**Background**

A gait laboratory studies how below-knee amputees learn to control a powered ankle with signals from their own leg muscles. It needs a powered ankle-foot prosthesis for the right leg, worn indoors on a treadmill, with the wearer in a safety harness. Power and control may stay on a bench and reach the leg by tether.

**Goals**

- Carry a wearer of 131 kg, and hold that wearer on the ball of one foot, 120 mm ahead of the ankle, with the foot level.
- Give 176 N m as push-off begins, at about 10° toe up, and turn at about 300°/s.
- Drive the toe down and up separately, from two signals. Go limp when power is cut.
- Move freely through 20° toe up and 30° toe down. The drive must not slam metal on metal at either end.
- Weigh no more than 3.5 kg with the shoe.
- Last one million steps.

**Constraints**

- Two legs a year.
- The wearer keeps their own socket, up to 130 mm across, which ends in a standard receiver for a prosthetic pyramid. That pyramid's top may stand no more than 400 mm above the ground.
- Shank alignment of at least 6° each way, on 30 mm modular adapters rated to ISO 10328.
- The foot wears an ordinary running shoe, size 44.
- The bench supplies 24 V, and air at 0 to 6.2 bar through 6 mm tube.
- The maker is a university workshop with milling, turning, sheet-metal work, welding and 3D printing. Outside suppliers cast, mould, forge, heat-treat, grind and coat. Composite laminating is not available.

# The design

**What the ankle has to hold**

A wearer of 131 kg weighs 1,285 N. On the ball of the foot, 120 mm ahead of the pin, that asks 154 N m with the foot level. A hard roll-off puts about 1.2 times the weight, 1,540 N, on the toe. At 300°/s, 154 N m is about 800 W.

**Air muscles instead of a motor or cylinders**

An electric drive of 800 W on the leg needs a motor and a reduction, which eat into 3.5 kg and must be back-driven when power is cut. Air leaves the valves on the bench, and a vented actuator is limp.

A cylinder that pulls 3,513 N at 6.2 bar needs 5,670 mm² of piston, a bore of 85 mm, or two of 60 mm. A braided muscle pulls harder for its width. With a 26 mm braid at 28°, the usual formula gives 2,000 N. I take off an eighth for the wall and count on about 1,760 N a muscle.

Muscles only pull, so there are two opposed pairs: the rear pair pushes the toe down, the front pair lifts it.

**A 50 mm lever**

The pairs pull directly on the foot, 50 mm behind and ahead of the pin. A 35 mm lever would give 3,513 N × 0.035 m = 123 N m, too little. An 80 mm lever lengthens the stroke by 60%. At 29° toe up, the end of travel, it would stretch the braid to a bore of about 10 mm, and the sleeve closes at 14. With 50 mm the bore is still about 18 mm.

The rear pair has its nominal length at 7° toe up and gives about 176 N m there. At 10°, where push-off begins, it is stretched a little further, pulls 3,640 N and gives about 182 N m. Muscles 2 mm longer would give 177 there, and friction in the hinge would leave less than the 176 asked. With the foot level the pair pulls 3,224 N on an arm of 49.7 mm, which is 160 N m. At 300°/s the muscles must shorten at about 260 mm/s.

**A cage round the socket**

The muscles measure about 275 to 345 mm from pin to pin. With the socket above them, its pyramid would stand well over 400 mm from the ground. So the upper anchors sit on an open cage and the socket stands inside it. The pyramid's top is 243 mm above the pin, and the pin about 115 mm above the ground. A cylinder of 145 mm stays free for the socket.

At push-off the rear pair's 3,640 N acts 86 mm behind the pylon at the eye and, as the pair leans, 68 mm behind it at the floor. Some 250 N m run down the struts and meet the socket's moment in the cage's floor, which is 11 mm thick and 15 mm between the pyramid plates. The floor is scalloped for the swollen muscles.

Milled from solid, the cage would start as a block of about 14 kg. It is sand-cast in A356 instead. A core forms the room and windows, and the seats carry stock for milling. Each casting is hot isostatically pressed to close its pores. That leaves it soft, so it is then heat-treated to T6, and X-rayed before it is milled.

**Getting 3.5 kN into a casting**

The front eye stands 72 mm ahead of the band's screws, so 3,513 N makes 253 N m. The two screws on each side are 45 mm apart, and each point takes about 3 kN across the joint. An M6 clamped to 6 kN holds roughly 1 kN by friction. Hollow dowels round the screws therefore carry the load, and the screws only clamp.

Behind, only 18.5 mm lie between the socket's room and the eye's centre, too little for a stud and nut. Bar and eye are one milled piece there, scooped for the socket and located on two dowels. In front there is room for a separate steel eye with a pilot and an M10 stud.

Below, one 12 mm plate carries both lower eyes and is clamped between ankle base and keel. Every anchor has a GE 10 spherical bearing, so a pair can rock and share its load. A lip and a spiral ring keep each bearing in place.

**The hinge and its ends of travel**

The pin carries weight plus pull, 4.9 kN, and 9.4 kN if both pairs could peak together. It is hardened and ground, 12 mm across, and runs in two PTFE-lined bushes 12 mm long: 9,400 / (2 × 12 × 12) = 33 MPa, with both pairs at their peak and the load central. Acetal washers take side thrust.

The ankle is free from 25° toe up to 35° toe down. Then a face of the tongue meets a polyurethane pad in the fork. Over the next 4° the pad builds up some 70 N m, about what the shortening pair can still hold against it. Only then do the fork's cheeks land on the base. On the toe-up metal stop the stretched rear pair can pull 4,440 N, and on the other stop the front pair 3,670 N. The anchors are sized for these.

**Holding braid and bladder**

A band clamp alone would hold the braid by friction on soft latex. Instead the braid lies on a bare 12.5° cone of the end plug, under an aluminium ring swaged too small to pass the plug's collar. Pull wedges it tighter. The latex ends at the collar and only seals.

**The foot**

The keel is acetal, milled as an I-beam that tapers toward the toe. With 1,540 N on the tip it sees about 17 to 20 MPa in plain bending, against the 30 MPa I allow for repeated load. Local spots may come near that limit, so the ends of its flutes and its bolt hole must be worked out before it is milled. Polyurethane foam is moulded round it. An aluminium sleeve takes the foot bolt's preload, since acetal would creep under it.

**Processes and bought parts**

At two legs a year nothing pays for hard tooling. Highly loaded brackets and hinge parts are milled from 7075-T6, and round parts are turned. Shank adapters, bearings, bushes, latex tube, braid, clamps, fittings and shoe are bought.

**Lines, assembly and service**

One 6 mm line feeds each muscle. All four are tied to the cage's rim, so a tug from the bench ends there and not at a muscle's fitting. Nothing electric is on the leg.

The foot is built first, then fork, pin, pylon and clamp. The cage is fitted out with its adapters, band and bracket, and set into the clamp. Muscles are made up on the bench, pulled to 3 kN behind a guard, and hung on their cross pins last. Two end screws and the air line free a muscle for replacement.

**Check against the brief**

- **Carrying 131 kg:** to be tested on the assembled leg.
- **Holding on the ball of the foot:** to be tested. The calculation gives 160 N m against 154, which is hardly a reserve: with the shank upright and the foot 20° toe down, the torque asked is about 107 N m and the torque given about 110.
- **Push-off torque:** not shown yet, since the sum rests on my eighth off for the muscle's wall. One muscle's pull must be measured before the others are cut, and if it falls short, the braid must be wider, for the hold above too. The calculation gives 182 N m at 10° toe up, and friction in the hinge may take 2 to 3 N m of it. The price is the 4,440 N on the toe-up stop. It bends the anchor plate at the base's edge with 134 N m, about 140 MPa where 7075-T6 yields near 500, and puts at most 4,440 / (2 × 19.6) = 113 MPa of shear into the rear bracket's two dowels, whose unhardened steel shears at some 240. The screws' friction relieves them. A brisk push-off at full weight would ask some 195 N m, which this leg does not give.
- **Speed of 300°/s:** to be tested with the bench valves and full line length.
- **Two-way drive, limp when power is cut:** met, provided that the bench valves vent when they lose power. The front pair gives 164 N m at 35° toe down and 53 at 25° toe up.
- **Free range:** met, 25° up and 35° down.
- **Soft ends:** missed by calculation, and to be tested. The pads hold the muscles' steady torque. Driven on at full pressure, the rear pair could put in about 4.8 J over the last 4°, where a pad takes about 2.4, so the bench control has to ease the pressure before the end. But it gets no angle from the leg, so both pads must be of a harder polyurethane, its grade found by test: one that builds up 160 N m over the 4° takes 160 × 0.07 / 2 = 5.6 J. It presses more than twice as hard on the fork's roof, in places only 3.5 mm thick, which must be checked for it. The wearer's full weight with the air dumped still reaches metal, so the harness is needed. The front muscles, 40 mm apart, swell until they just touch at the toe-up metal stop.
- **Mass:** missed. I estimate about 3.65 kg, of which the cast cage is 0.9. The seven shank adapters are titanium, since stainless ones of the same rating would add some 0.3 kg. Can the laboratory accept the 0.15 kg that remain?
- **One million steps:** to be tested. The cage's most stressed spots lie close to what cast A356 endures, and the short cut of the rear muscles adds some 3% to their load, so it is checked for cracks between sessions. A casting that carries a person needs more reserve. That is why it is hot isostatically pressed and X-rayed, and a spare one must still outlast three million steps on a rig, the count in ISO 10328, before anyone wears the leg. Latex, braid and the hinge's dry bushes wear at every step, so they need a rig test of their own, which sets when they are replaced. The model that follows has neither the harder pads nor the deeper scallops yet, and both hold up its release.
- **Socket:** met, 145 mm of room for 130. A socket that fills the room has no tilt left.
- **Pyramid height:** met, about 358 mm.
- **Alignment:** met by the adapters alone, about 7° each way at each of the two pyramids below the cage. With the muscles on, 6° is missed at the upper one: that tilt shifts a rear muscle about 8 mm at the cage's floor, where 7 mm are free at full swell. The floor's scallops must be 3 mm deeper, which frees 10 mm, and the strength of the floor and of the struts' feet, which they also cut, worked out again. The muscles have no length adjusters, so they are cut to length after alignment. Inside the cage a 130 mm socket can tilt only some 3 to 4°, by estimate, before it meets the cage.
- **Adapter rating:** met, 150 kg to ISO 10328. The muscles' pull adds to the pylon's load, so the assembled shank still needs its own test.
- **Shoe and supply:** met, size 44, 6.2 bar and 6 mm tube; the 24 V feed only the valves on the bench.

design.py (build123d, millimetres) builds the pieces and their assembly, and ends with product, the parts list, where each made piece names the folder of its shop programs. Its other words: bodies: what moves as one, the first standing still; joins: how the copies of a body hold; joints: a tree, each at 0 in the pose drawn; flexible: thin and springy; stops: copies that meet at the end of a range; loops: pins that close a linkage; springs: their two ends; cables: drawn only; order: each copy with the way it comes from, and how far; show: about six seconds of the product at work; stands: false if it is held, hung or bolted down; mounted: what a wall, door or bench holds; slings: cloth or cord fast to two bodies; bends: pressed aside as the other moves; in_place: wound, tied or threaded where it sits; carries: the load of its use; yearly: how many are made in a year; spec: the ratings, loads, sizes and flows of such a product; drives: what moves each axis; tools: tool points with their payload. Part 1 of 2:

FILE: design.py
"""Ankle-foot prosthesis, driven by two opposed pairs of air muscles. Right leg, toe toward +x."""

import functools
import math
from bisect import bisect
from itertools import accumulate

from build123d import *


# ---- Pose and range. Heights count from the ankle pin, along the pylon or square to the sole.
SHANK_LEAN = 5
TOE_DOWN = 29
FREE_TOE_DOWN, FREE_TOE_UP = 35, 25  # the foot swings freely until it meets a pad
CUSHION = 4  # from there until metal meets metal
MOST_TOE_DOWN, MOST_TOE_UP = FREE_TOE_DOWN + CUSHION, FREE_TOE_UP + CUSHION
PIN_HEIGHT = 173
WEARER_KG, STEP_G = 131, 1.2
STANDING_POINT, BALL_POINT, TOE_POINT = (50, 0, -113), (120, 0, -86), (156, 0, -88)  # centre of pressure when standing, at push-off and at roll-off

# ---- Threads: pitch, tap drill, clearance hole
THREADS = {5: (0.8, 4.2, 5.5), 6: (1, 5, 6.6), 8: (1.25, 6.8, 9), 10: (1.5, 8.5, 11)}
DRILL_POINT = 140
LEAD_IN = 0.5

# ---- Ankle hinge
BLOCK = 48
FORK_TOP, FORK_ROOF, FORK_GAP, FORK_NOSE, NOSE_R = 39, 16, 28, 16, 22
LOCK_HOLE_D, LOCK_HOLE_Z = 8, 26
FORK_THREAD, FORK_POCKET, ROOF_HOLE = 14, 17.5, 20
PIN_BORE, PIN_D, PIN_FLAT, PIN_FLAT_W = 12, 11.97, 5, 8
PIN_SOCKET_D, PIN_SOCKET = 5, 4
PIN_SCREW_Y = (BLOCK + FORK_GAP) / 4
BASE_BOTTOM, BASE_HALF, BASE_SHOULDER = -30, 32, -FORK_NOSE
THRUST_D, THRUST_BORE, THRUST_T, END_PLAY = 26, 20.6, 1.5, 0.4
TONGUE_W, TONGUE_R, TONGUE_BLEND = FORK_GAP - 2 * THRUST_T - END_PLAY, 13, 10.5
BUSH_BORE, BUSH_D, BUSH_L, BUSH_FLANGE_D, BUSH_FLANGE = 14, 14.04, 11, 20, 1  # ISO 3547, lined with PTFE to run dry
BUSH_INSIDE = PIN_BORE + 0.02  # once pressed in
PAD_FROM, PAD_W, PAD_T, PAD_R, PAD_SEAT, PAD_PLAY = 12, 26, 8, 4, 2, 0.2  # from the pin out to the fork's face, in a rebate of its roof
ANVIL_RISE, ANVIL_REACH = FORK_ROOF + PAD_SEAT - PAD_T, BLOCK / 2 + 1.5  # the tongue's two faces that meet the pads
SPACER_T, SPACER_BORE, SPACER_CORNER = 9, 38, 3

# ---- Modular prosthetic adapters: four M6 on a 36 square, pyramid on a dome, 30 mm tube
FOUR_HOLES = [(x, y) for x in (-18, 18) for y in (-18, 18)]
PLATE_CORNER, THIN_PLATE, THICK_PLATE, HEAD_POCKET_R, HEAD_POCKET = 5, 5, 10, 6, 6
DOME_R, DOME_FOOT = 25, 19
HOLLOW_D, HOLLOW_SKIN, DOME_WALL, CORE_HOLE = 32, 1, 5, 6  # under each dome
RIB_W, RIB_RIM = 16, 3  # the thick plate is cored out between its screws
NOTCH_R = 1.5  # down the middle of each of its sides
POST_R, NECK_Z, NECK_HALF, NECK_R, PYRAMID_TOP, FLANK = 9, 7, 6, 1.5, 17, 14
DOME_CENTRE = -math.sqrt(DOME_R**2 - DOME_FOOT**2)
MOUTH_R, SEAT_R, RECEIVER_R, RECEIVER_BORE = 17, 16, 19, 26.5  # the post tilts 7.5 degrees in this bore
SEAT_RISE = DOME_CENTRE + math.sqrt(DOME_R**2 - SEAT_R**2)
BULGE_FROM, BULGE_TO, SET_SCREW_Z = 2, 12, 9.5
FLUTE_R, FLUTE_AT = 8, 25.2
TUBE_BORE, TUBE_D, TUBE_INSIDE, BARREL_R = 30, 29.97, 27, 17
PYLON_TAPER, RISER_TAPER, RISER_L = 20, 19.5, 49
CLAMP_L, CLAMP_STOP, CLAMP_BAND, WAIST_R = 43, 17, 19, 16.5
LUG_X, LUG_R, LUG_W, LUG_BLEND, SLIT_W, SLIT_L = 21, 5, 16, 3.5, 1.5, 18
CLAMP_LUG_Z, SOCKET_LUG_Z = 35, 11
SOCKET_L, SOCKET_DEPTH, SOCKET_RIM, SOCKET_NECK = 31, 29, 1, 4
SOCKET_TILT = 4  # alignment, set on the riser's screws

# ---- Cage. Rows: height, left, right, rear, front, fullness (front, rear), widest line
CAGE_BOTTOM, CAGE_FLOOR, CAGE_SEAT = 152, 163, 167
CAGE = [
    (150, -44, 44, -42, 53, (3.1, 3.4), 4),
    (162, -52, 52, -47, 64, (3.3, 3.4), 4),
    (177, -58, 58, -55, 71, (3.2, 3.2), 4),
    (200, -66, 66, -62, 77, (3, 3.1), 4),
    (240, -77, 77, -68, 84, (2.8, 3.1), 4),
    (280, -84, 84, -73, 87, (2.7, 3.1), 4),
    (320, -85, 85, -78, 88, (2.7, 3.2), 4),
    (360, -86, 86, -83, 89, (2.7, 3.2), 4),
]
ROOM = [  # the wall is thickest where the struts leave the floor, and along their edges beside the muscles
    (149, -30, 30, -28, 41, (3.1, 3), 4),
    (162, -42, 42, -37, 54, (3.1, 3), 4),
    (177, -52, 52, -47, 64, (3.1, 3), 4),
    (200, -61.5, 61.5, -55.5, 69, (2.9, 3), 4),
    (240, -73, 73, -62, 74, (2.7, 3.1), 4),
    (280, -80, 80, -68, 77, (2.6, 3.1), 4),
    (320, -80.5, 80.5, -74, 82, (2.6, 3.2), 4),
    (361, -81.5, 81.5, -79, 84, (2.6, 3.2), 4),
]
SIDE_WINDOW = [(20, 167, 20), (20, 317, 10), (-39, 325, 10), (-24, 167, 20)]  # x, z, corner radius
FRONT_WINDOW = [(31, CAGE_FLOOR + 1, 22), (54, 260, 200), (57, 380, 0)]  # half width, z, corner radius
REAR_LINTEL = 335
REAR_WINDOW = [(36, CAGE_FLOOR + 1, 14), (47, 250, 200), (47, REAR_LINTEL, 4)]
RIM_Z, RIM_SLOPE = 345, 8
STRUT_LANDS = [[(100, 130, 0), (64, 204, 60), (66, 270, 200), (66, 365, 0), (100, 365, 0)], [(-85, 165, 0), (-48, 165, 0), (-56, 215, 100), (-70, 296, 8), (-66, 304, 8), (-66, REAR_LINTEL + 1, 3), (-85, REAR_LINTEL + 1, 0)]]  # blunt the windows' edges
SEAT_PAD, SEAT_RAMP, FLOOR_HOLE, PAD_CORNER = 52, 12, 34, 8  # the floor rises to 15 thick between the two pyramid plates
BOSS_R, BOSS_TAPER, BOSS_FILLET, BAND_BOSS = 6.5, 20, 3, 16
PLINTH_R, PLINTH_TAPER, PLINTH_DRAFT = 7, 45, 1  # under each leg of the band, as cast
BRACKET_BOSS, BRACKET_BOSS_R, BRACKET_BOSS_L, BRACKET_THREAD = 15, 7, 16, 10
BOSS_FOOT, BOSS_FOOT_R, BOSS_FOOT_L = 7, 8.5, 32  # a longer step under each, which ties it into strut and rim
CAST_STOCK, CAST_FILLET, SEAT_FILLET, EDGE_R = 2, 8, 2, 1.2
SOCKET_ROOM, SOCKET_X = 145, 5  # kept free for the largest socket, which the two pyramids inside the cage centre at this x
MUSCLE_ROOM = 7  # between the floor and a fully swollen muscle, for alignment and for the twist of its pair

# ---- Upper anchors
FRONT_ANCHOR, REAR_ANCHOR = (118, 289), (-86, 317)
BAND_H, BAND_T, BAND_NOSE, BAND_R, BAND_SPLAY, BAND_LEG, BAND_CORNER = 32, 7, 22, 56, 23, 23, 4
BAND_NOSE_T, BAND_INNER_R = 9, 56  # thicker inside toward the eye
NOSE_BEVEL = 3  # along the nose's lower edge, clear of the muscles' cuffs
BAND_SCREW, BAND_ROWS = 14, (-7, 38)
EAR_R, EAR_ROOT, EAR_BLEND = 9, 1, 22  # each leg has an ear that carries its upper screw
SHEAR_BORE, SHEAR_D, SHEAR_INSIDE, SHEAR_GRIP, SHEAR_FLANGE_D, SHEAR_FLANGE = 9, 8.98, 6.2, 6, 12, 2
BRACKET_SEAT, BRACKET_L, BRACKET_T, BRACKET_SCREW, BRACKET_ROWS = -64, 126, 8, 57, (-8, 8)
HUMP, HUMP_HALF, SCOOP_R, BRACKET_DOWEL_L = 4, 34, SOCKET_ROOM / 2 + 0.5, 12
EYE_R, EYE_W, EYE_POST, EYE_LIP, LUG_EYE_R, EYE_FILLET = 13, 9, 20, 17, 14, 3
EYE_REACH, EYE_COLLAR, EYE_FLATS = 19.5, 5.5, 16
EYE_SLOT, SLOT_W, SLOT_ROOT = 1.5, EYE_FLATS + 0.06, 0.5  # in the band's nose: it clocks the eye
PILOT_BORE, PILOT_D, PILOT_L, STUD_L, STUD_THREAD = 12, 11.97, BAND_NOSE_T - EYE_SLOT - 0.5, 20.5, 11.2
BEARING_D, BEARING_W, BALL_D, BALL_W, CROSS_BORE = 19, 6, 16, 9, 10  # ISO 12240-1, GE 10
SEAT_L, BAND_SEAT_W, BRACKET_SEAT_W = 70, 3 * BAND_H + 3 * SEAT_FILLET, 2 * LUG_EYE_R + 2 * SEAT_FILLET + 1  # the band's runs out through the rim
BEARING_SEAT = BEARING_D - 0.03
GROOVE_D, GROOVE_W = 19.76, 0.56  # for a light spiral retaining ring in a 19 bore
RETAINER_WALL, RETAINER_T, RETAINER_GAP = 1.14, 0.46, 3  # that ring

# ---- Air muscles. Along each plug, lengths count from its cross pin.
LEVER, MUSCLE_Y = 50, 20
AIR_BAR, PAIR_PULL = 6.2, 3513  # N, at the muscles' nominal length
PEAK_TORQUE = round(PAIR_PULL * LEVER / 1000)
BRAID_D, BRAID_ANGLE, SLEEVE_RANGE = 26, 28, (14, 42)  # the braid at that length, and the bores between which it moves
NOMINAL_AT = (-7, FREE_TOE_DOWN)  # the degrees toe down at which the rear and the front pair have that length
PLUG_R, PLUG_W, PLUG_END, HEAD_SHOULDER, TAIL_SHOULDER = 11, 18, 9, 20, 10
BLADDER_T, BRAID_T, CUFF_R, CUFF_L = 1.5, 0.8, 13, 7
SQUEEZE = BLADDER_T / 5  # under each clamp, the bladder is pressed so far onto its stem
NECK_OF_CONE, COLLAR_R, RING_L = 8.5, 9.7, CUFF_L - 2 * BRAID_T  # inside each cuff the braid is wedged on a bare cone
RING_R, RING_EDGE, RING_BLANK_BORE = CUFF_R - BRAID_T, 0.5, 21.5  # the blank passes the collar with the braid on it
STEM_R, STEM_L, BEAD_H, BEAD_L = COLLAR_R - BLADDER_T + SQUEEZE, 9.5, 1, 3  # the bladder's seat, and half of its round bead
AIRWAY_D, AIRWAY_END, STEM_BORE = 6, 10, 12
PORT_Z, PORT_FACE, PORT_THREAD, PORT_DEPTH = 12, 8, 7, 9  # the fitting's hexagon turns clear of the cuff
PORT_D, PORT_PITCH, PORT_DRILL, NIPPLE_L = 9.73, 0.907, 8.8, 5.5  # ISO 228, G 1/8
REAR_BELLY, FRONT_BELLY, HEAD_SWELL, REAR_SWELL, FRONT_SWELL = 35, 28, 20, 46, 14
CLIP_W, CLIP_T, RACK_W, RACK_TOOTH, RACK_TEETH, RACK_SPAN = 9, 0.7, 5, 1, 18, 260  # DIN 3017 worm-drive clamp
END_D, END_T, END_BORE, END_SPIGOT_D, END_SPIGOT = 16, 3, 6.2, 9.9, 1.2  # the stepped washer on each end of a cross pin
CROSS_D, CROSS_L, CROSS_THREAD = 9.97, 2 * (MUSCLE_Y - END_SPIGOT) + PLUG_W - 0.6, 10.5
CONE_L, CONE_TIP, CONE_D, CONE_BORE, CONE_LAND = MUSCLE_Y - (PLUG_W + BALL_W) / 2, 13, 17, 10.1, 4
LINE_D, TIE_D = 6, 1.5
TIE_X, TETHER_TIES, LINTEL_X, LINTEL_Z, TETHER_END = 10, (-15, -38), (-79, -77), 360, -124  # where the lines are tied to the rim, and leave it

# ---- Foot
ANCHOR_T, ANCHOR_HALF, ANCHOR_END, ANCHOR_EDGE, HORN_FILLET = 12, 20, 8, 2, 4
ANCHOR_WAIST = 14  # the plate bends least at the foot bolt
FOOT_TOP = BASE_BOTTOM - ANCHOR_T
DOWEL_D, DOWEL_CORE, DOWEL_SLIP, DOWEL_L, DOWEL_X, DOWEL_UP = 5, 4.8, 5.05, 26, 20, 8
FOOT_THREAD = 16.5
KEEL_BOTTOM, BOLT_WELL = -68, 34
DOWEL_CLEAR, KEEL_DOWEL_DEPTH = 5.2, 7
LIMITER_D, LIMITER_SEAT, LIMITER_L, LIMITER_FLANGE_D, LIMITER_FLANGE = 15.9, 16, FOOT_TOP - KEEL_BOTTOM - 0.1, 30, 4
KEEL = [(-28, FOOT_TOP, 3), (72, FOOT_TOP, 1), (75, -48, 11), (112, -61, 80), (160, -78, 3), (160, -88, 3), (112, -86, 120), (60, -77, 80), (22, KEEL_BOTTOM, 30), (-22, KEEL_BOTTOM, 6), (-28, -58, 6)]
KEEL_PLAN = [(-29, 16, 0), (15, 20, 60), (80, 20, 60), (161, 17, 0)]  # x, half width, corner radius
KEEL_FLUTE, KEEL_FLUTE_W, KEEL_WEB = [(26, -55), (62, -60), (92, -68), (110, -73)], 12, 14  # along its neutral line, on both sides
FOAM_PARTING = -78
FOAM = [
    (-73, -34, 34, -88, -8, (3, 4), FOAM_PARTING),
    (-25, -35, 35, -89, -8, (3, 4), FOAM_PARTING),
    (25, -36, 34, -90, -10, (3, 4), FOAM_PARTING),
    (72, -41, 39, -93, -29, (2.6, 4), FOAM_PARTING),
    (108, -45, 44, -95, -45, (2.3, 4), FOAM_PARTING),
    (135, -45, 45, -96, -55, (2.2, 4), FOAM_PARTING),
    (160, -41, 44, -96, -66, (2.2, 4), FOAM_PARTING),
    (209, -28, 39, -96, -71, (2.2, 4), FOAM_PARTING),
]

# ---- Running shoe. Rows: length, outer side, inner side, bottom, top, fullness, widest line
SHOE_WALL, COLLAR_D, COLLAR_SEAT, LACE_D = 3, 8, 3.7, 3.5
UPPER = [
    (-77, -38, 38, -104, 15, (3, 4), -74),
    (-25, -39, 39, -105, 15, (3, 4), -76),
    (25, -40, 40, -106, 14, (3, 4), -78),
    (50, -42, 42, -107, 0, (2.8, 4), -80),
    (72, -45, 44, -108, -24, (2.6, 4), -82),
    (108, -50, 49, -110, -41, (2.4, 4), -85),
    (135, -50, 50, -110, -51, (2.4, 4), -86),
    (160, -46, 49, -108, -61, (2.5, 4), -86),
    (215, -32, 43, -104, -66, (2.6, 4), -82),
]
SOLE = [
    (-81, -43, 43, -115, -60, (3, 6), -104),
    (-20, -43, 43, -115, -60, (3, 6), -104),
    (25, -43, 43, -114, -62, (3, 6), -103),
    (72, -48, 47, -113, -66, (3, 6), -102),
    (120, -54, 53, -113, -62, (3, 6), -102),
    (155, -51, 53, -111, -60, (3, 6), -99),
    (180, -42, 49, -106, -60, (3, 5), -95),
    (198, -33, 43, -101, -62, (3, 4), -90),
    (210, -20, 31, -95, -68, (3, 3), -87),
    (216, -2, 13, -89, -78, (2.5, 2.5), -84),
]
WELT = [(-90, -79), (-47, -84), (6, -85), (59, -88), (112, -92), (158, -93), (197, -89), (225, -82)]
COLLAR = [(-70, -16), (-62, -18), (-49, -25), (-33, -31), (-15, -33), (-1, -29), (13, -17), (27, -12), (42, -15), (56, -21), (67, -25)]
SOLE_CREASES = [
    [(-78, -106), (-55, -98), (-30, -108), (0, -96), (30, -107), (62, -100), (100, -105), (150, -101), (195, -94)],
    [(-62, -85), (-55, -98)], [(-38, -86), (-15, -102)], [(-22, -86), (0, -96)],
]
CREASE_W, CREASE_DEPTH, TREAD_R = 2.2, 1.8, 2.5
TREADS = [(12, -114), (28, -114), (84, -113), (102, -113), (124, -113), (152, -110), (176, -105)]
TONGUE = [(-38, -20, 20, -3, 4, (2.5, 2.5), 0), (-24, -23, 23, -3, 4, (2.5, 2.5), 0), (-12, -21, 21, -3, 3, (2.5, 2.5), 0)]
TONGUE_X = 71
SEAMS = [
    [(-72, -44), (-64, -62), (-47, -82)], [(137, -57), (148, -73), (134, -90)], [(148, -73), (160, -77), (177, -79)], [(76, -76), (108, -55)],
    [(20, -22), (9, -33), (32, -33), (44, -23)], [(68, -72), (81, -86)],
]
SEAM_W, SEAM_DEPTH = 1.6, 1.2
EYELETS, EYELET_Y, EYELET_D = [79, 92, 105, 118, 131], 17, 4.5
BOW = [[(64, -38), (59, -54), (68, -70), (90, -73), (106, -62), (108, -46)], [(100, -42), (111, -54), (114, -70), (124, -82)], [(67, -42), (64, -62), (62, -83)]]
STANDING_LOOP = [(74, -8), (88, 12), (84, 36), (63, 42), (48, 26), (58, -4)]


# ---- Frames

SHANK = Pos(0, 0, PIN_HEIGHT) * Rot(0, -SHANK_LEAN, 0)
FOOT = SHANK * Rot(0, TOE_DOWN, 0)
ALONG_Y = Rot(-90, 0, 0)
FLIP = Rot(180, 0, 0)


def sin(angle):
    return math.sin(math.radians(angle))


def cos(angle):
    return math.cos(math.radians(angle))


def tan(angle):
    return math.tan(math.radians(angle))


def at(frame, x=0, y=0, z=0):
    return tuple((frame * Pos(x, y, z)).position)


def way(frame, x=0, y=0, z=0):
    return tuple(Vector(at(frame, x, y, z)) - frame.position)


def muscle_line(anchor, lever, toe_down=TOE_DOWN):
    """Pin-to-pin length of a pair, and its lean forward from the pylon."""
    dx, dz = anchor[0] - lever * cos(toe_down), anchor[1] + lever * sin(toe_down)
    return math.hypot(dx, dz), math.degrees(math.atan2(dx, dz))


REAR_L, REAR_LEAN = muscle_line(REAR_ANCHOR, -LEVER)
FRONT_L, FRONT_LEAN = muscle_line(FRONT_ANCHOR, LEVER)
PAIRS = (("rear", REAR_ANCHOR, -LEVER), ("front", FRONT_ANCHOR, LEVER))
BAND_FRONT = FRONT_ANCHOR[0] - EYE_REACH + EYE_SLOT
PYLON_Z = FORK_TOP + SPACER_T + THICK_PLATE + SEAT_RISE
RISER_Z = CAGE_SEAT + THIN_PLATE + SEAT_RISE
TILT = Pos(0, 0, DOME_CENTRE - SEAT_RISE) * Rot(0, -SOCKET_TILT, 0) * Pos(0, 0, SEAT_RISE - DOME_CENTRE)
CLAMP_Z = CAGE_BOTTOM - THIN_PLATE - SEAT_RISE
PYLON_L = CLAMP_Z - CLAMP_STOP - PYLON_Z


BEAD_R, CREST = STEM_R + BEAD_H, CUFF_L + STEM_L + BEAD_L


def braid(k, toe_down):
    """The k-th pair at full pressure: a muscle's diameter, the pair's pull in N, and its torque in N m. The braid is free from bead to bead."""
    _, anchor, lever = PAIRS[k]
    ends = HEAD_SHOULDER + TAIL_SHOULDER + 2 * CREST
    length, lean = muscle_line(anchor, lever, toe_down)
    along = cos(BRAID_ANGLE) * (length - ends) / (muscle_line(anchor, lever, NOMINAL_AT[k])[0] - ends)
    pull = PAIR_PULL * (3 * along**2 - 1) / (3 * cos(BRAID_ANGLE) ** 2 - 1)
    return BRAID_D * math.sqrt(1 - along**2) / sin(BRAID_ANGLE) + BRAID_T, pull, pull * LEVER * cos(lean - toe_down) / 1000


MOST_PULL = [round(braid(0, -MOST_TOE_UP)[1], -1), round(braid(1, MOST_TOE_DOWN)[1], -1)]  # each pair, stretched onto its stop


def band_seat(side, rise=0):
    """Where a leg of the band leaves its bend: x runs along the leg, z out of the cage."""
    out = Vector(sin(BAND_SPLAY), side * cos(BAND_SPLAY), 0)
    start = Vector(BAND_FRONT - BAND_T - BAND_R, side * BAND_NOSE, FRONT_ANCHOR[1] + rise) + out * BAND_R
    return Plane(start, x_dir=(-cos(BAND_SPLAY), side * sin(BAND_SPLAY), 0), z_dir=out)


# ---- Sculpted bodies, lofted through rows


def section(x, y0, y1, z0, z1, n, mid, slope):
    """The outline across X at x. n: 2 an ellipse, 3 full, 6 nearly square (above, below). Both halves lean in from mid by slope."""
    y, half, edges = (y0 + y1) / 2, (y1 - y0) / 2, []
    for high, power in zip((z1 - mid, z0 - mid), n):
        lean = min(slope * abs(high), 0.6 * half)
        turns = [k * math.pi / 400 for k in range(401)]
        rise = [abs(math.sin(t)) ** (2 / power) if 0 < k < 400 else 0 for k, t in enumerate(turns)]
        fine = [Vector(x, y + (half - lean * r) * math.copysign(abs(math.cos(t)) ** (2 / power), math.cos(t)), mid + high * r) for t, r in zip(turns, rise)]
        run = [0, *accumulate((b - a).length for a, b in zip(fine, fine[1:]))]
        spots = [(bisect(run, s := run[-1] * k / 12) - 1, s) for k in range(1, 12)]
        points = [fine[0], *(fine[i] + (fine[i + 1] - fine[i]) * ((s - run[i]) / (run[i + 1] - run[i])) for i, s in spots), fine[-1]]
        ways = [Vector(0, -lean, sign * high).normalized() * (run[-1] / 12) for sign in (1, -1)]
        edges.append(Edge.make_spline(points, ways, parameters=list(range(13)), scale=False))
    return Wire(edges)


def rounded(row, depth, how):
    """Rows that close an end over depth, as a dome or as a barrel about z."""
    x, y0, y1, z0, z1, n, mid = row
    y, out = (y0 + y1) / 2, []
    for f in (0.12, 0.2, 0.3, 0.4, 0.5, 0.6, 0.7, 0.8, 0.87, 0.93, 0.97, 0.99, 1):
        fz = f if how == "dome" else 1 - (1 - f) ** 4 * 1.3
        out.append((x + depth * (1 - math.sqrt(1 - f * f)), y + (y0 - y) * f, y + (y1 - y) * f, mid + (z0 - mid) * fz, mid + (z1 - mid) * fz, n, mid))
    return out


def even(rows, count):
    """Rows at even steps, on curves that pass through the given ones and never overshoot them."""
    flat = [(*r[:5], *r[5], r[6]) for r in rows]
    steps = [math.hypot(b[0] - a[0], max(abs(v - u) for u, v in zip(a[1:5], b[1:5]))) for a, b in zip(flat, flat[1:])]
    rates = [[(v - u) / h for u, v in zip(a, b)] for a, b, h in zip(flat, flat[1:], steps)]
    slopes = [rates[0], *([2 * p * q / (p + q) if p * q > 0 else 0 for p, q in zip(a, b)] for a, b in zip(rates, rates[1:])), rates[-1]]
    out = []
    for i in range(count):
        s, k = i * sum(steps) / (count - 1), 0
        while k < len(steps) - 1 and s > steps[k]:
            s, k = s - steps[k], k + 1
        t, h = s / steps[k], steps[k]
        r = [(1 + 2 * t) * (1 - t) ** 2 * a + t * (1 - t) ** 2 * h * p + t * t * (3 - 2 * t) * b + t * t * (t - 1) * h * q for a, b, p, q in zip(flat[k], flat[k + 1], slopes[k], slopes[k + 1])]
        out.append((*r[:5], (r[5], r[6]), r[7]))
    return out


def laid(rows, wall=0.0, start=None, end=None, count=28):
    """The rows of a body, or of the room inside its wall, with its ends closed."""
    if wall:
        slope = lambda k, i: (rows[min(k + 1, len(rows) - 1)][i] - rows[max(k - 1, 0)][i]) / (rows[min(k + 1, len(rows) - 1)][0] - rows[max(k - 1, 0)][0])
        rows = [(r[0], *(r[i] + wall * math.hypot(1, slope(k, i)) * (1 if i % 2 else -1) for i in range(1, 5)), *r[5:]) for k, r in enumerate(rows)]
    for sign, how in ((1, start), (-1, end)):
        first, rest = (rows[0], rows[1:]) if sign > 0 else (rows[-1], rows[-2::-1])
        first = (first[0] + sign * (wall if how else -bool(wall)), *first[1:])
        rows = ((rounded(first, sign * (how[0] - wall), how[1]) if how else [first]) + rest)[::sign]
    return even(rows, count)


def body(rows, draft=0, plane=Plane.XY):
    return Solid.make_loft([plane * section(*r, tan(draft)) for r in rows])


# ---- Features that several pieces share


def blunt_polygon(corners):
    """A face through (u, v, corner radius)."""
    with BuildSketch(mode=Mode.PRIVATE) as shape:
        area = sum(a[0] * b[1] - b[0] * a[1] for a, b in zip(corners, corners[1:] + corners[:1]))
        Polygon(*[c[:2] for c in corners[:: 1 if area > 0 else -1]], align=None)
        for u, v, radius in corners:
            if radius:
                fillet(shape.vertices().sort_by_distance((u, v, 0))[0], radius)
    return shape.sketch


def symmetric_polygon(half):
    """A face through (x, y, corner radius) and their mirror images across x."""
    return blunt_polygon([*half, *[(x, -y, r) for x, y, r in half[::-1]]])


def lathe_face(profile):
    """A half section in XZ through (r, z); a third number is the radius of the arc that ends there, positive if it turns left."""
    with BuildSketch(Plane.XZ, mode=Mode.PRIVATE) as half:
        with BuildLine():
            for a, b in zip(profile, profile[1:] + profile[:1]):
                RadiusArc(a[:2], b[:2], -b[2]) if len(b) > 2 else Line(a[:2], b[:2])
        make_face()
    return half.sketch


def turn(profile, mode=Mode.ADD):
    revolve(lathe_face(profile), Axis.Z, mode=mode)


def point_of(d):
    return d / 2 / tan(DRILL_POINT / 2)


def drilled_depth(size, thread):
    """A blind hole is drilled two pitches deeper than it is tapped."""
    return thread + 2 * THREADS[size][0]


def blind_hole(place, d, depth, pilot=None, pilot_depth=None):
    """A hole into -z of place; a tapped or reamed one runs on at its pilot's size. It ends in the drill's point."""
    steps = [(pilot / 2, -depth), (pilot / 2, -pilot_depth)] if pilot else []
    last = pilot_depth or depth
    face = lathe_face([(0, 0), (d / 2, 0), (d / 2, -depth), *steps, (0, -last - point_of(pilot or d))])
    add(Solid.revolve(face.face(), 360, Axis.Z).moved(place), mode=Mode.SUBTRACT)


def tapped_hole(place, size, thread):
    blind_hole(place, size, thread, THREADS[size][1], drilled_depth(size, thread))


def dowel_hole(place, depth):
    """Reamed, with a lead-in, and a flat floor that the dowel is pressed down to."""
    r, core = DOWEL_D / 2, DOWEL_CORE / 2
    face = lathe_face([(0, 0), (r + 0.3, 0), (r, -0.3), (r, 0.5 - depth), (core, 0.5 - depth), (core, -depth), (0, -depth)])
    add(Solid.revolve(face.face(), 360, Axis.Z).moved(place), mode=Mode.SUBTRACT)


def bore(place, d, length, lead_in=0):
    """A through hole into -z of place, chamfered at its mouth."""
    mouth = [(d / 2 + lead_in, 0), (d / 2, -lead_in)] if lead_in else [(d / 2, 0)]
    face = lathe_face([(0, 0), *mouth, (d / 2, -length), (0, -length)])
    add(Solid.revolve(face.face(), 360, Axis.Z).moved(place), mode=Mode.SUBTRACT)


def side_face(side, half, x=0, z=0):
    """A place on the face y = side * half, its z pointing outward."""
    return Pos(x, side * half, z) * Rot(-90 * side, 0, 0)


# ---- Ankle


def fork_outline():
    """Each cheek ends in two flats, which land on the base's shoulders once a pad is squeezed."""
    half = BLOCK / 2
    rear, front = [(half * sin(a) - FORK_NOSE) / cos(a) for a in (MOST_TOE_DOWN, MOST_TOE_UP)]
    tip = FORK_NOSE / cos((MOST_TOE_DOWN + MOST_TOE_UP) / 2)
    skew = (MOST_TOE_UP - MOST_TOE_DOWN) / 2
    return blunt_polygon([(-half, FORK_TOP, 0), (-half, rear, 2), (tip * sin(skew), -tip * cos(skew), NOSE_R), (half, front, 2), (half, FORK_TOP, 0)])


PAD_SEATS = [Rot(0, 0, turn) * Pos(0, 0, FORK_ROOF + PAD_SEAT) for turn in (0, 180)]


def pad_outline(end=BLOCK / 2, play=0):
    return symmetric_polygon([(PAD_FROM - play, PAD_W / 2 + play, PAD_R), (end, PAD_W / 2 + play, 0)])


def make_ankle_fork():
    with BuildPart() as fork:
        extrude(Plane.XZ * fork_outline(), BLOCK / 2, both=True)
        with Locations((0, 0, FORK_ROOF)):
            Box(2 * BLOCK, FORK_GAP, BLOCK, align=(Align.CENTER, Align.CENTER, Align.MAX), mode=Mode.SUBTRACT)
        for side in (-1, 1):
            bore(side_face(side, BLOCK / 2), PIN_BORE, BLOCK / 2, LEAD_IN)
            bore(side_face(side, BLOCK / 2, z=LOCK_HOLE_Z), LOCK_HOLE_D, BLOCK / 2, LEAD_IN)
        bore(Pos(0, 0, FORK_TOP), SPACER_BORE, FORK_POCKET)
        bore(Pos(0, 0, FORK_TOP), ROOF_HOLE, FORK_TOP - FORK_ROOF)
        for place in PAD_SEATS:
            extrude(place * pad_outline(BLOCK, PAD_PLAY), PAD_SEAT, dir=(0, 0, -1), mode=Mode.SUBTRACT)
        for x, y in FOUR_HOLES:
            tapped_hole(Pos(x, y, FORK_TOP), 6, FORK_THREAD)
        bore(Pos(BLOCK / 2, PIN_SCREW_Y, 0) * Rot(0, 90, 0), 5, BLOCK / 2)
    return fork.part


def anvil(lean, reach):
    """A point of the tongue's face that lies flat on its pad when the foot has turned by lean."""
    return reach * cos(lean) + ANVIL_RISE * sin(lean), ANVIL_RISE * cos(lean) - reach * sin(lean)


def base_outline():
    with BuildSketch(mode=Mode.PRIVATE) as shape:
        front, rear = [[(*anvil(lean, side * reach), r) for reach, r in ((ANVIL_REACH, 2), (PAD_FROM / 2, 0))] for lean, side in ((FREE_TOE_UP, 1), (-FREE_TOE_DOWN, -1))]
        add(blunt_polygon([(-BASE_HALF, BASE_BOTTOM, 1), (BASE_HALF, BASE_BOTTOM, 1), *front, *rear[::-1]]))
        Circle(TONGUE_R)
        fillet([v for v in shape.vertices() if abs(math.hypot(v.X, v.Y) - TONGUE_R) < 0.01], TONGUE_BLEND)
    return shape.sketch


def make_ankle_base():
    with BuildPart() as base:
        extrude(Plane.XZ * base_outline(), BLOCK / 2, both=True)
        with Locations([(0, side * (BLOCK + TONGUE_W) / 2, BASE_SHOULDER) for side in (-1, 1)]):
            Box(2 * BLOCK, BLOCK, BLOCK, align=(Align.CENTER, Align.CENTER, Align.MIN), mode=Mode.SUBTRACT)
        for side in (-1, 1):
            bore(side_face(side, TONGUE_W / 2), BUSH_BORE, TONGUE_W / 2, LEAD_IN)
            dowel_hole(Pos(side * DOWEL_X, 0, BASE_BOTTOM) * FLIP, DOWEL_UP)
        tapped_hole(Pos(0, 0, BASE_BOTTOM) * FLIP, 10, FOOT_THREAD)  # standard M10 foot bolt
    return base.part


def pin_profile():
    r, end = PIN_D / 2, BLOCK / 2
    return [(r - LEAD_IN, end), (r, end - LEAD_IN), (r, LEAD_IN - end), (r - LEAD_IN, -end)]


def make_ankle_pin():
    with BuildPart() as pin:
        turn([(0, BLOCK / 2), *pin_profile(), (0, -BLOCK / 2)])
        for end in (Pos(0, 0, BLOCK / 2), FLIP * Pos(0, 0, BLOCK / 2)):
            blind_hole(end, PIN_SOCKET_D, PIN_SOCKET)
        with Locations((PIN_FLAT, 0, PIN_SCREW_Y)):
            Box(PIN_D, PIN_D, PIN_FLAT_W, align=(Align.MIN, Align.CENTER, Align.CENTER), mode=Mode.SUBTRACT)
    return pin.part


def make_bush():
    r, inside = BUSH_D / 2, BUSH_INSIDE / 2
    with BuildPart() as bush:
        turn([(inside, BUSH_L), (r - 0.3, BUSH_L), (r, BUSH_L - 0.8), (r, 0), (BUSH_FLANGE_D / 2, 0), (BUSH_FLANGE_D / 2, -BUSH_FLANGE), (inside + 0.8, -BUSH_FLANGE), (inside, 0.8 - BUSH_FLANGE, -0.8)])
    return bush.part


def make_thrust_washer():
    with BuildPart() as washer:
        with BuildSketch():
            Circle(THRUST_D / 2)
            Circle(THRUST_BORE / 2, mode=Mode.SUBTRACT)
        extrude(amount=THRUST_T)
    return washer.part


def square_outline(length, width, corner):
    with BuildSketch(mode=Mode.PRIVATE) as shape:
        RectangleRounded(length, width, corner)
    return shape.sketch


def make_stop_pad():
    """Squeezed by a fifth, it bears some 70 N m: all that the muscles can press onto a stop."""
    with BuildPart() as pad:
        extrude(pad_outline(), PAD_T, dir=(0, 0, 1))
    return pad.part


def make_spacer():
    with BuildPart() as spacer:
        extrude(square_outline(BLOCK, BLOCK, SPACER_CORNER), SPACER_T)
        Hole(SPACER_BORE / 2)
        with Locations(FOUR_HOLES):
            Hole(THREADS[6][2] / 2)
    return spacer.part


# ---- Adapters


def dome_profile(z):
    """From the pyramid's top down to the foot of a dome that stands at z."""
    post_foot = DOME_CENTRE + math.sqrt(DOME_R**2 - POST_R**2)
    return [(POST_R - 1, z + PYRAMID_TOP), (POST_R, z + PYRAMID_TOP - 1), (POST_R, z + post_foot), (DOME_FOOT, z, -DOME_R)]


def cut_flanks(z):
    """Four flanks that widen upward, so that the set screws draw the receiver onto the dome; the neck is rounded."""
    high = PYRAMID_TOP - NECK_Z
    wedge = blunt_polygon([(NECK_HALF, z + NECK_Z, NECK_R), (DOME_FOOT, z + NECK_Z, 0), (DOME_FOOT, z + PYRAMID_TOP, 0), (NECK_HALF + high * tan(FLANK), z + PYRAMID_TOP, 0)])
    for k in range(4):
        extrude(Rot(0, 0, 90 * k) * (Plane.XZ * wedge), DOME_FOOT, both=True, mode=Mode.SUBTRACT)


def dome_hollow(z, floor):
    """Under a dome that stands at z: from the hole in its post down to the height floor."""
    r = DOME_R - DOME_WALL
    top, rim = z + DOME_CENTRE + math.sqrt(r**2 - (CORE_HOLE / 2) ** 2), math.sqrt(r**2 - (floor - z - DOME_CENTRE) ** 2)
    return [(0, z + PYRAMID_TOP), (CORE_HOLE / 2, z + PYRAMID_TOP), (CORE_HOLE / 2, top), (rim, floor, -r)]


def pyramid_plate(thickness, hole, pocket=0):
    with BuildPart() as plate:
        extrude(square_outline(BLOCK, BLOCK, PLATE_CORNER), thickness)
        turn([(0, thickness + PYRAMID_TOP), *dome_profile(thickness), (0, thickness)])
        cut_flanks(thickness)
        if pocket:
            with BuildSketch(Plane.XY.offset(thickness)):
                with Locations([(x + math.copysign(BLOCK / 4 - HEAD_POCKET_R, x), y + math.copysign(BLOCK / 4 - HEAD_POCKET_R, y)) for x, y in FOUR_HOLES]):
                    RectangleRounded(BLOCK / 2, BLOCK / 2, HEAD_POCKET_R)
            extrude(amount=-pocket, mode=Mode.SUBTRACT)
            with BuildSketch():
                for angle in (0, 90):
                    RectangleRounded(BLOCK - 2 * RIB_RIM, RIB_W, RIB_RIM, rotation=angle)
            extrude(amount=thickness - RIB_RIM, mode=Mode.SUBTRACT)
            with PolarLocations(BLOCK / 2, 4):
                Cylinder(NOTCH_R, thickness, align=(Align.CENTER, Align.CENTER, Align.MIN), mode=Mode.SUBTRACT)
        skin = thickness - HOLLOW_SKIN
        turn([*dome_hollow(thickness, skin), (HOLLOW_D / 2, skin), (HOLLOW_D / 2, 0), (0, 0)], Mode.SUBTRACT)
        with Locations(FOUR_HOLES):
            Hole(hole / 2)
    return plate.part


def make_ankle_pyramid():
    return pyramid_plate(THICK_PLATE, THREADS[6][2], HEAD_POCKET)


def make_cage_pyramid():
    return pyramid_plate(THIN_PLATE, THREADS[6][2])


def make_floor_pyramid():
    """Tapped for the cage bolts, so that no nut stands in the way of the riser's tilt."""
    return pyramid_plate(THIN_PLATE, 6)


def receiver_outside():
    return [(MOUTH_R, 0), (RECEIVER_R, BULGE_FROM), (RECEIVER_R, BULGE_TO)]


def receiver_seat():
    """The spherical seat, from the bore out to the mouth."""
    deep = DOME_CENTRE + math.sqrt(DOME_R**2 - (RECEIVER_BORE / 2) ** 2) - SEAT_RISE
    return [(RECEIVER_BORE / 2, deep), (SEAT_R, 0, -DOME_R)]


def set_screw_seat(k):
    """Where the k-th set screw meets its flank, in the receiver; z runs out along the screw."""
    flank = NECK_HALF + (SET_SCREW_Z + SEAT_RISE - NECK_Z) * tan(FLANK)
    return Rot(0, 0, 90 * k) * Pos(flank, 0, SET_SCREW_Z) * Rot(0, 90 + FLANK, 0)


def cut_receiver(fluted=True):
    for k in range(4):
        bore(set_screw_seat(k) * Pos(0, 0, 15), 8, 15)
    if fluted:
        with PolarLocations(FLUTE_AT, 4, 45):
            Cylinder(FLUTE_R, PYLON_TAPER, align=(Align.CENTER, Align.CENTER, Align.MIN), mode=Mode.SUBTRACT)


def tube_profile(taper, length):
    return [(TUBE_D / 2, taper), (TUBE_D / 2, length - LEAD_IN), (TUBE_D / 2 - LEAD_IN, length)]


def tube_hollow(taper, length):
    return [(TUBE_INSIDE / 2, length), (TUBE_INSIDE / 2, taper + 2), (RECEIVER_BORE / 2, taper)]


def receiver_tube(taper, length, fluted=True):
    with BuildPart() as tube:
        turn([*receiver_outside(), *tube_profile(taper, length), *tube_hollow(taper, length), *receiver_seat()])
        cut_receiver(fluted)
    return tube.part


def make_pylon():
    return receiver_tube(PYLON_TAPER, PYLON_L)


def make_riser():
    return receiver_tube(RISER_TAPER, RISER_L, fluted=False)


def lug_outline():
    """The barrel and its lug, seen along the tube."""
    with BuildSketch(mode=Mode.PRIVATE) as shape:
        Circle(BARREL_R)
        Rectangle(LUG_X + LUG_R, LUG_W, align=(Align.MIN, Align.CENTER))
        fillet([v for v in shape.vertices() if 0 < v.X < BARREL_R], LUG_BLEND)
    return shape.sketch


def add_lug(z):
    extrude(Plane.XY.offset(z) * lug_outline(), LUG_R, both=True)
    with BuildSketch(Plane.XZ, mode=Mode.PRIVATE) as corners:
        with Locations((LUG_X, z)):
            Rectangle(4 * LUG_R, 4 * LUG_R, align=(Align.MIN, Align.CENTER))
            Circle(LUG_R, mode=Mode.SUBTRACT)
    extrude(corners.sketch, LUG_W, both=True, mode=Mode.SUBTRACT)


def cut_pinch(z, slit_middle):
    """The slit, and the M5 screw's hole across it: clear on the -y side, tapped on the other."""
    with Locations((LUG_X, 0, slit_middle)):
        Box(LUG_X, SLIT_W, SLIT_L, mode=Mode.SUBTRACT)
    bore(side_face(-1, LUG_W / 2, LUG_X, z), THREADS[5][2], LUG_W / 2)
    bore(side_face(1, LUG_W / 2, LUG_X, z), 5, LUG_W / 2)


def clamp_bore(mouth, floor):
    inward = math.copysign(LEAD_IN, floor - mouth)
    return [(TUBE_BORE / 2 + LEAD_IN, mouth), (TUBE_BORE / 2, mouth + inward), (TUBE_BORE / 2, floor)]


def make_tube_clamp():
    with BuildPart() as clamp:
        band = CLAMP_L - CLAMP_BAND
        turn([*receiver_outside(), (WAIST_R, CLAMP_STOP), (WAIST_R, band), (BARREL_R, band), (BARREL_R, CLAMP_L), (0, CLAMP_L), (0, 0)])
        add_lug(CLAMP_LUG_Z)
        turn([(0, CLAMP_L), *clamp_bore(CLAMP_L, CLAMP_STOP), (RECEIVER_BORE / 2, CLAMP_STOP), *receiver_seat(), (0, 0)], Mode.SUBTRACT)
        cut_pinch(CLAMP_LUG_Z, CLAMP_L - SLIT_L / 2)
        cut_receiver()
    return clamp.part


def socket_profile():
    return [*dome_profile(SOCKET_L), (DOME_FOOT, SOCKET_L - SOCKET_RIM), (BARREL_R, SOCKET_L - SOCKET_RIM - SOCKET_NECK)]


def make_socket_adapter():
    with BuildPart() as adapter:
        turn([(0, SOCKET_L + PYRAMID_TOP), *socket_profile(), (BARREL_R, 0), (0, 0)])
        add_lug(SOCKET_LUG_Z)
        turn([*dome_hollow(SOCKET_L, SOCKET_DEPTH), *clamp_bore(0, SOCKET_DEPTH)[::-1], (0, 0)], Mode.SUBTRACT)
        cut_pinch(SOCKET_LUG_Z, SLIT_L / 2)
        cut_flanks(SOCKET_L)  # standard pyramid, for the wearer's socket
    return adapter.part


# ---- Cage and upper anchors

UPRIGHT = Plane((0, 0, 0), x_dir=(0, 0, 1), z_dir=(1, 0, 0))
BRACKET = Plane((BRACKET_SEAT, 0, REAR_ANCHOR[1]), x_dir=(0, 1, 0), z_dir=(-1, 0, 0)).location
BRACKET_HOLES = [(side * BRACKET_SCREW, row) for side in (-1, 1) for row in BRACKET_ROWS]
BRACKET_DOWELS = [(side * BRACKET_SCREW, 0) for side in (-1, 1)]
CAGE_REACH = CAGE[-1][2] + 10
BRACKET_REACH = BRACKET_SEAT - REAR_ANCHOR[0]
BAND_HOLES = [band_seat(side, row).location * Pos(BAND_SCREW, 0, 0) for side in (-1, 1) for row in BAND_ROWS]


@functools.cache
def cage_skin():
    return body(laid(CAGE, count=20), plane=UPRIGHT)


def edges_on(part, *solids):
    """The edges of part that lie on the faces of all these solids."""
    shells = [Shell(solid.faces()) for solid in solids]
    return [edge for edge in part.edges() if all(shell.distance_to(edge @ t) < 0.01 for shell in shells for t in (0, 0.5, 1))]


def boss(place, depth, r=BOSS_R, length=0, taper=BOSS_TAPER):
    """A boss into -z of place, round or long, which widens toward the wall."""
    with BuildSketch(mode=Mode.PRIVATE) as top:
        SlotCenterToCenter(length, 2 * r, rotation=90) if length else Circle(r)
    return extrude(place * Pos(0, 0, -depth) * top.sketch, depth + 10, taper=-taper, mode=Mode.PRIVATE)


@functools.cache
def cage_blank():
    """The casting's outside. A plinth runs from each lower band screw up to the parting, so that the milled seat closes round both screws"""
    top = CAGE[-1][0]
    length = top - FRONT_ANCHOR[1] - BAND_ROWS[0]
    with BuildPart(mode=Mode.PRIVATE) as blank:
        for side in (-1, 1):
            foot = band_seat(side, BAND_ROWS[0]).location * Pos(BAND_SCREW, 0, 0) * Rot(side * PLINTH_DRAFT, 0, 0)
            add(boss(foot * Pos(0, side * length / 2, 0) * FLIP, CAST_STOCK, PLINTH_R, length, PLINTH_TAPER))
        split(bisect_by=Plane.XY.offset(top), keep=Keep.BOTTOM)
        add(cage_skin())
    return blank.part


def window(half):
    return blunt_polygon([*half, *[(-y, z, r) for y, z, r in half[::-1]]])


def side_windows():
    return extrude(Plane.XZ * blunt_polygon(SIDE_WINDOW), CAGE_REACH, both=True, mode=Mode.PRIVATE)


def scallop(k):
    """The room that the k-th pair needs when it is shortest, and so thickest"""
    _, anchor, lever = PAIRS[k]
    toe_down = (MOST_TOE_DOWN, -MOST_TOE_UP)[k]
    head = Pos(anchor[0], 0, anchor[1]) * Rot(0, muscle_line(anchor, lever, toe_down)[1], 0)
    with BuildSketch(mode=Mode.PRIVATE) as pair:
        SlotCenterToCenter(2 * MUSCLE_Y, round(braid(k, toe_down)[0]) + 2 * MUSCLE_ROOM, rotation=90)
    return extrude(head * Pos(0, 0, -20) * pair.sketch, -180, mode=Mode.PRIVATE)


@functools.cache
def cage_hollow():
    """The room, the four windows, the scallops and what lies above the rim: all that a core forms."""
    with BuildPart(mode=Mode.PRIVATE) as hollow:
        room, bosses = body(laid(ROOM, count=20), plane=UPRIGHT), [boss(place, BAND_BOSS) for place in BAND_HOLES]
        add(room)
        add(bosses, mode=Mode.SUBTRACT)
        fillet([edge for each in bosses for edge in edges_on(hollow, each, room)], BOSS_FILLET)
        for step in ((BRACKET_BOSS, BRACKET_BOSS_R, BRACKET_BOSS_L, BOSS_TAPER / 2), (BOSS_FOOT, BOSS_FOOT_R, BOSS_FOOT_L)):
            add([boss(BRACKET * Pos(*spot), *step) for spot in BRACKET_DOWELS], mode=Mode.SUBTRACT)
        split(bisect_by=Plane.XY.offset(CAGE_FLOOR))
        fillet(hollow.faces().sort_by(Axis.Z)[0].edges(), CAST_FILLET)
        add(side_windows())
        extrude(Plane.YZ.offset(30) * window(FRONT_WINDOW), CAGE_REACH, dir=(1, 0, 0))
        extrude(Plane.YZ.offset(-20) * window(REAR_WINDOW), 80, dir=(-1, 0, 0))
        for land in STRUT_LANDS:
            extrude(Plane.XZ * blunt_polygon(land), CAGE_REACH, both=True)
        rim = [(-100, RIM_Z + 100 * tan(RIM_SLOPE), 0), (52, RIM_Z - 52 * tan(RIM_SLOPE), 14), (80, RIM_Z - 55, 0), (80, 390, 0), (-100, 390, 0)]
        extrude(Plane.XZ * blunt_polygon(rim), CAGE_REACH + 5, both=True)
        ramp = [Plane.XY.offset(z) * square_outline(SEAT_PAD + 2 * out, SEAT_PAD + 2 * out, PAD_CORNER + out) for z, out in ((CAGE_FLOOR - 1, SEAT_RAMP), (CAGE_SEAT + CAST_STOCK, 0))]
        loft(ramp, ruled=True, mode=Mode.SUBTRACT)
        add([scallop(0), scallop(1)])
    return hollow.part


def cut_seat(place, length, width, root=SEAT_FILLET):
    """A flat that a bull-nosed mill leaves: it runs along x of place, and ends in a radius at each side."""
    section = blunt_polygon([(-width / 2, 0, root), (width / 2, 0, root), (width / 2, 10, 0), (-width / 2, 10, 0)])
    extrude(place * (Plane.YZ * section), length / 2, both=True, mode=Mode.SUBTRACT)


def make_cage():
    with BuildPart() as cage:
        add(cage_blank())
        add(cage_hollow(), mode=Mode.SUBTRACT)
        with Locations((0, 0, CAGE_BOTTOM)):
            Box(200, 200, 2 * CAST_STOCK, align=(Align.CENTER, Align.CENTER, Align.MAX), mode=Mode.SUBTRACT)
        fillet(edges_on(cage, side_windows(), cage_skin()), EDGE_R)
        with Locations((0, 0, CAGE_SEAT)):
            Box(SEAT_PAD + SEAT_RAMP, SEAT_PAD + SEAT_RAMP, 2 * CAST_STOCK, align=(Align.CENTER, Align.CENTER, Align.MIN), mode=Mode.SUBTRACT)
        bore(Pos(0, 0, CAGE_SEAT), FLOOR_HOLE, CAGE_SEAT - CAGE_BOTTOM)
        for x, y in FOUR_HOLES:
            bore(Pos(x, y, CAGE_SEAT), THREADS[6][2], CAGE_SEAT - CAGE_BOTTOM)
        for side in (-1, 1):
            cut_seat(band_seat(side, BAND_H).location * Pos(BAND_SCREW, 0, 0), SEAT_L, BAND_SEAT_W)
        for place in BAND_HOLES:
            bore(place, SHEAR_BORE, SHEAR_GRIP + 0.5, 0.3)
            bore(place, 6, BAND_BOSS)
        cut_seat(BRACKET, 2 * SEAT_L, BRACKET_SEAT_W)
        for hole in BRACKET_HOLES:
            tapped_hole(BRACKET * Pos(*hole), 6, BRACKET_THREAD)
        for hole in BRACKET_DOWELS:
            dowel_hole(BRACKET * Pos(*hole), BRACKET_DOWEL_L / 2)
    return cage.part

def band_line(out, nose):
    """One half of the band's outer or inner face, from above: where its leg ends, and where leg and nose would meet."""
    end = band_seat(1).from_local_coords((BAND_LEG, 0, out))
    return (end.X, end.Y), (nose, end.Y - (nose - end.X) * tan(BAND_SPLAY))


def band_path():
    """The band's section from above: a flat nose, two bends and two legs."""
    corners = []
    for out, nose, radius in ((0, BAND_FRONT - BAND_NOSE_T, BAND_INNER_R), (BAND_T, BAND_FRONT, BAND_R + BAND_T)):
        end, corner = band_line(out, nose)
        line = [(end[0], -end[1], 0), (nose, -corner[1], radius), (*corner, radius), (*end, 0)]
        corners += line[::-1] if out else line
    return blunt_polygon(corners)


EAR_TOP = BAND_ROWS[1] + EAR_R


def leg_outline(side):
    """A leg and its ear, seen square to the leg."""
    half = BAND_H / 2
    corners = [(-90, -half, 0), (BAND_LEG, -half, BAND_CORNER), (BAND_LEG, EAR_TOP, EAR_R - 2), (BAND_SCREW - EAR_R + 1, EAR_TOP, EAR_R - 2), (EAR_ROOT, half, EAR_BLEND), (-90, half, 0)]
    return band_seat(side) * blunt_polygon([(u, side * v, r) for u, v, r in corners])


NOSE = Pos(BAND_FRONT, 0, FRONT_ANCHOR[1]) * Rot(0, 90, 0)


def make_front_band():
    with BuildPart() as band:
        extrude(Plane.XY.offset(FRONT_ANCHOR[1]) * band_path(), EAR_TOP + 1, both=True)
        extrude(leg_outline(1), 80, both=True, mode=Mode.INTERSECT)
        split(bisect_by=Plane.XZ, keep=Keep.BOTTOM)
        mirror(about=Plane.XZ)
        with BuildSketch(Plane.XZ):
            with Locations((BAND_FRONT, FRONT_ANCHOR[1] - BAND_H / 2)):
                RegularPolygon(NOSE_BEVEL, 4)
        extrude(amount=BAND_R, both=True, mode=Mode.SUBTRACT)
        cut_seat(NOSE * Pos(0, 0, -EYE_SLOT), 2 * BAND_H, SLOT_W, SLOT_ROOT)
        bore(NOSE * Pos(0, 0, -EYE_SLOT), PILOT_BORE, BAND_NOSE_T, LEAD_IN)
        for place in BAND_HOLES:
            bore(place * Pos(0, 0, BAND_T), SHEAR_BORE, BAND_T + 1, 0.3)
    return band.part


def shear_profile():
    r, length = SHEAR_D / 2, BAND_T + SHEAR_GRIP
    return [(r - 0.4, -length), (r, 0.4 - length), (r, 0), (SHEAR_FLANGE_D / 2, 0), (SHEAR_FLANGE_D / 2, SHEAR_FLANGE)]


def make_shear_bush():
    """A hollow dowel round each band screw: it bears some 3 kN across the joint, so that the screw only clamps."""
    with BuildPart() as bush:
        turn([(SHEAR_INSIDE / 2, shear_profile()[0][1]), *shear_profile(), (SHEAR_INSIDE / 2, SHEAR_FLANGE)])
    return bush.part


def cut_bearing_seat(centre):
    """From -y, past the retaining ring's groove, down to a lip; the seat's mouth is cleared through the fillet beside it."""
    mouth, r, deep = centre * side_face(-1, EYE_W / 2), BEARING_SEAT / 2, (EYE_W + BEARING_W) / 2
    face = BEARING_W - deep
    groove = [(r, face + GROOVE_W), (GROOVE_D / 2, face + GROOVE_W), (GROOVE_D / 2, face), (r, face)]
    steps = [(0, 5), (r + LEAD_IN, 5), (r + LEAD_IN, 0), (r, -LEAD_IN), *groove, (r, -deep), (EYE_LIP / 2, -deep), (EYE_LIP / 2, -EYE_W - 5), (0, -EYE_W - 5)]
    add(Solid.revolve(lathe_face(steps).face(), 360, Axis.Z).moved(mouth), mode=Mode.SUBTRACT)


def bracket_outline():
    """Seen from above: a bar that is scooped for the socket, and the lug that carries the bearing."""
    tip, back = -BRACKET_REACH - LUG_EYE_R, -BRACKET_T
    half = [(tip, EYE_W / 2, 0), (back - HUMP, EYE_W / 2, EYE_FILLET + 0.5), (back, HUMP_HALF, 20), (back, BRACKET_L / 2, 0), (0, BRACKET_L / 2, 0)]
    with BuildSketch(mode=Mode.PRIVATE) as shape:
        add(symmetric_polygon(half))
        with Locations((SOCKET_X - BRACKET_SEAT, 0)):
            Circle(SCOOP_R, mode=Mode.SUBTRACT)
    return shape.sketch


def bracket_holes(spots):
    return [Pos(-BRACKET_T, y, z) * Rot(0, -90, 0) for y, z in spots]


def make_rear_bracket():
    """Bar and eye are one piece, so that no stud or nut stands in the socket's room"""
    with BuildPart() as bracket:
        extrude(bracket_outline(), LUG_EYE_R, both=True)
        with BuildSketch(Plane.XZ, mode=Mode.PRIVATE) as corners:
            with Locations((-BRACKET_REACH, 0)):
                Rectangle(2 * LUG_EYE_R, 3 * LUG_EYE_R, align=(Align.MAX, Align.CENTER))
                Circle(LUG_EYE_R, mode=Mode.SUBTRACT)
        extrude(corners.sketch, EYE_W, both=True, mode=Mode.SUBTRACT)
        cut_bearing_seat(Pos(-BRACKET_REACH, 0, 0))
        for place in bracket_holes(BRACKET_HOLES):
            bore(place, THREADS[6][2], BRACKET_T)
        for place in bracket_holes(BRACKET_DOWELS):
            bore(place * Pos(0, 0, -BRACKET_T) * FLIP, DOWEL_SLIP, BRACKET_T, 0.3)
    return bracket.part


def eye_profile():
    """From the ball's top down to the seat of its post."""
    neck = EYE_REACH - math.sqrt(EYE_R**2 - (EYE_POST / 2) ** 2)
    return [(0, EYE_REACH + EYE_R), (EYE_R, EYE_REACH, -EYE_R), (EYE_POST / 2, neck, -EYE_R), (EYE_POST / 2, 0)]


def stud_profile():
    """The pilot that fits the band and bears the pull, and the M10 stud"""
    r = PILOT_D / 2
    return [(r, 0), (r, LEAD_IN - PILOT_L), (r - LEAD_IN, -PILOT_L), (5, -PILOT_L), (5, 1 - STUD_L), (4, -STUD_L)]


def make_upper_eye():
    with BuildPart() as eye:
        turn([*eye_profile(), *stud_profile(), (0, -STUD_L)])
        for width, floor in ((EYE_W, EYE_COLLAR), (EYE_FLATS, 0)):
            with Locations([(0, side * (EYE_R + width / 2), floor) for side in (-1, 1)]):
                Box(3 * EYE_R, 2 * EYE_R, 3 * EYE_R, align=(Align.CENTER, Align.CENTER, Align.MIN), mode=Mode.SUBTRACT)
        chamfer(eye.edges().filter_by(Axis.X).filter_by_position(Axis.Z, 0, 0), SLOT_ROOT)
        cut_bearing_seat(Pos(0, 0, EYE_REACH))
    return eye.part


def make_bearing_ring():
    with BuildPart() as ring:
        Cylinder(BEARING_D / 2, BEARING_W)
        Sphere(BALL_D / 2 + 0.03, mode=Mode.SUBTRACT)
    return ring.part


def make_bearing_ball():
    with BuildPart() as ball:
        Sphere(BALL_D / 2)
        Box(BALL_D + 1, BALL_D + 1, BALL_W, mode=Mode.INTERSECT)
        Hole(CROSS_BORE / 2)
    return ball.part


def make_retaining_ring():
    """It keeps a spherical bearing against its lip when the pair leans or is knocked sideways"""
    with BuildPart() as ring:
        with BuildSketch():
            Circle(GROOVE_D / 2)
            Circle(GROOVE_D / 2 - RETAINER_WALL, mode=Mode.SUBTRACT)
            Rectangle(RETAINER_GAP, GROOVE_D, align=(Align.CENTER, Align.MIN), mode=Mode.SUBTRACT)
        extrude(amount=RETAINER_T)
    return ring.part


# ---- Air muscles


def cross_pin_profile():
    r, end = CROSS_D / 2, CROSS_L / 2
    return [(r - LEAD_IN, end), (r, end - LEAD_IN), (r, LEAD_IN - end), (r - LEAD_IN, -end)]


def make_cross_pin():
    with BuildPart() as pin:
        turn([(0, CROSS_L / 2), *cross_pin_profile(), (0, -CROSS_L / 2)])
        Hole(THREADS[6][1] / 2)
        for end in (Pos(0, 0, CROSS_L / 2), FLIP * Pos(0, 0, CROSS_L / 2)):
            bore(end, 6, CROSS_THREAD)
    return pin.part


def end_washer_profile():
    r = END_SPIGOT_D / 2
    return [(r - 0.3, -END_SPIGOT), (r, 0.3 - END_SPIGOT), (r, 0), (END_D / 2, 0), (END_D / 2, END_T)]


def make_end_washer():
    """Its spigot centres it in the plug's bore, and its flange spreads the end screw's 6 kN over the plug's flat."""
    with BuildPart() as washer:
        turn([(END_BORE / 2, -END_SPIGOT), *end_washer_profile(), (END_BORE / 2, END_T)])
    return washer.part


def cone_profile():
    return [(CONE_TIP / 2, 0), (CONE_D / 2, CONE_L - CONE_LAND), (CONE_D / 2, CONE_L)]


def make_cone_spacer():
    with BuildPart() as spacer:
        turn([(CONE_BORE / 2, 0), *cone_profile(), (CONE_BORE / 2, CONE_L)])
    return spacer.part


def wedge_line(out=0):
    """The cone that widens toward the muscle, from the plug's shoulder: the harder the braid pulls, the tighter its ring wedges it."""
    return [(NECK_OF_CONE + out, BRAID_T), (COLLAR_R + out, BRAID_T + RING_L)]
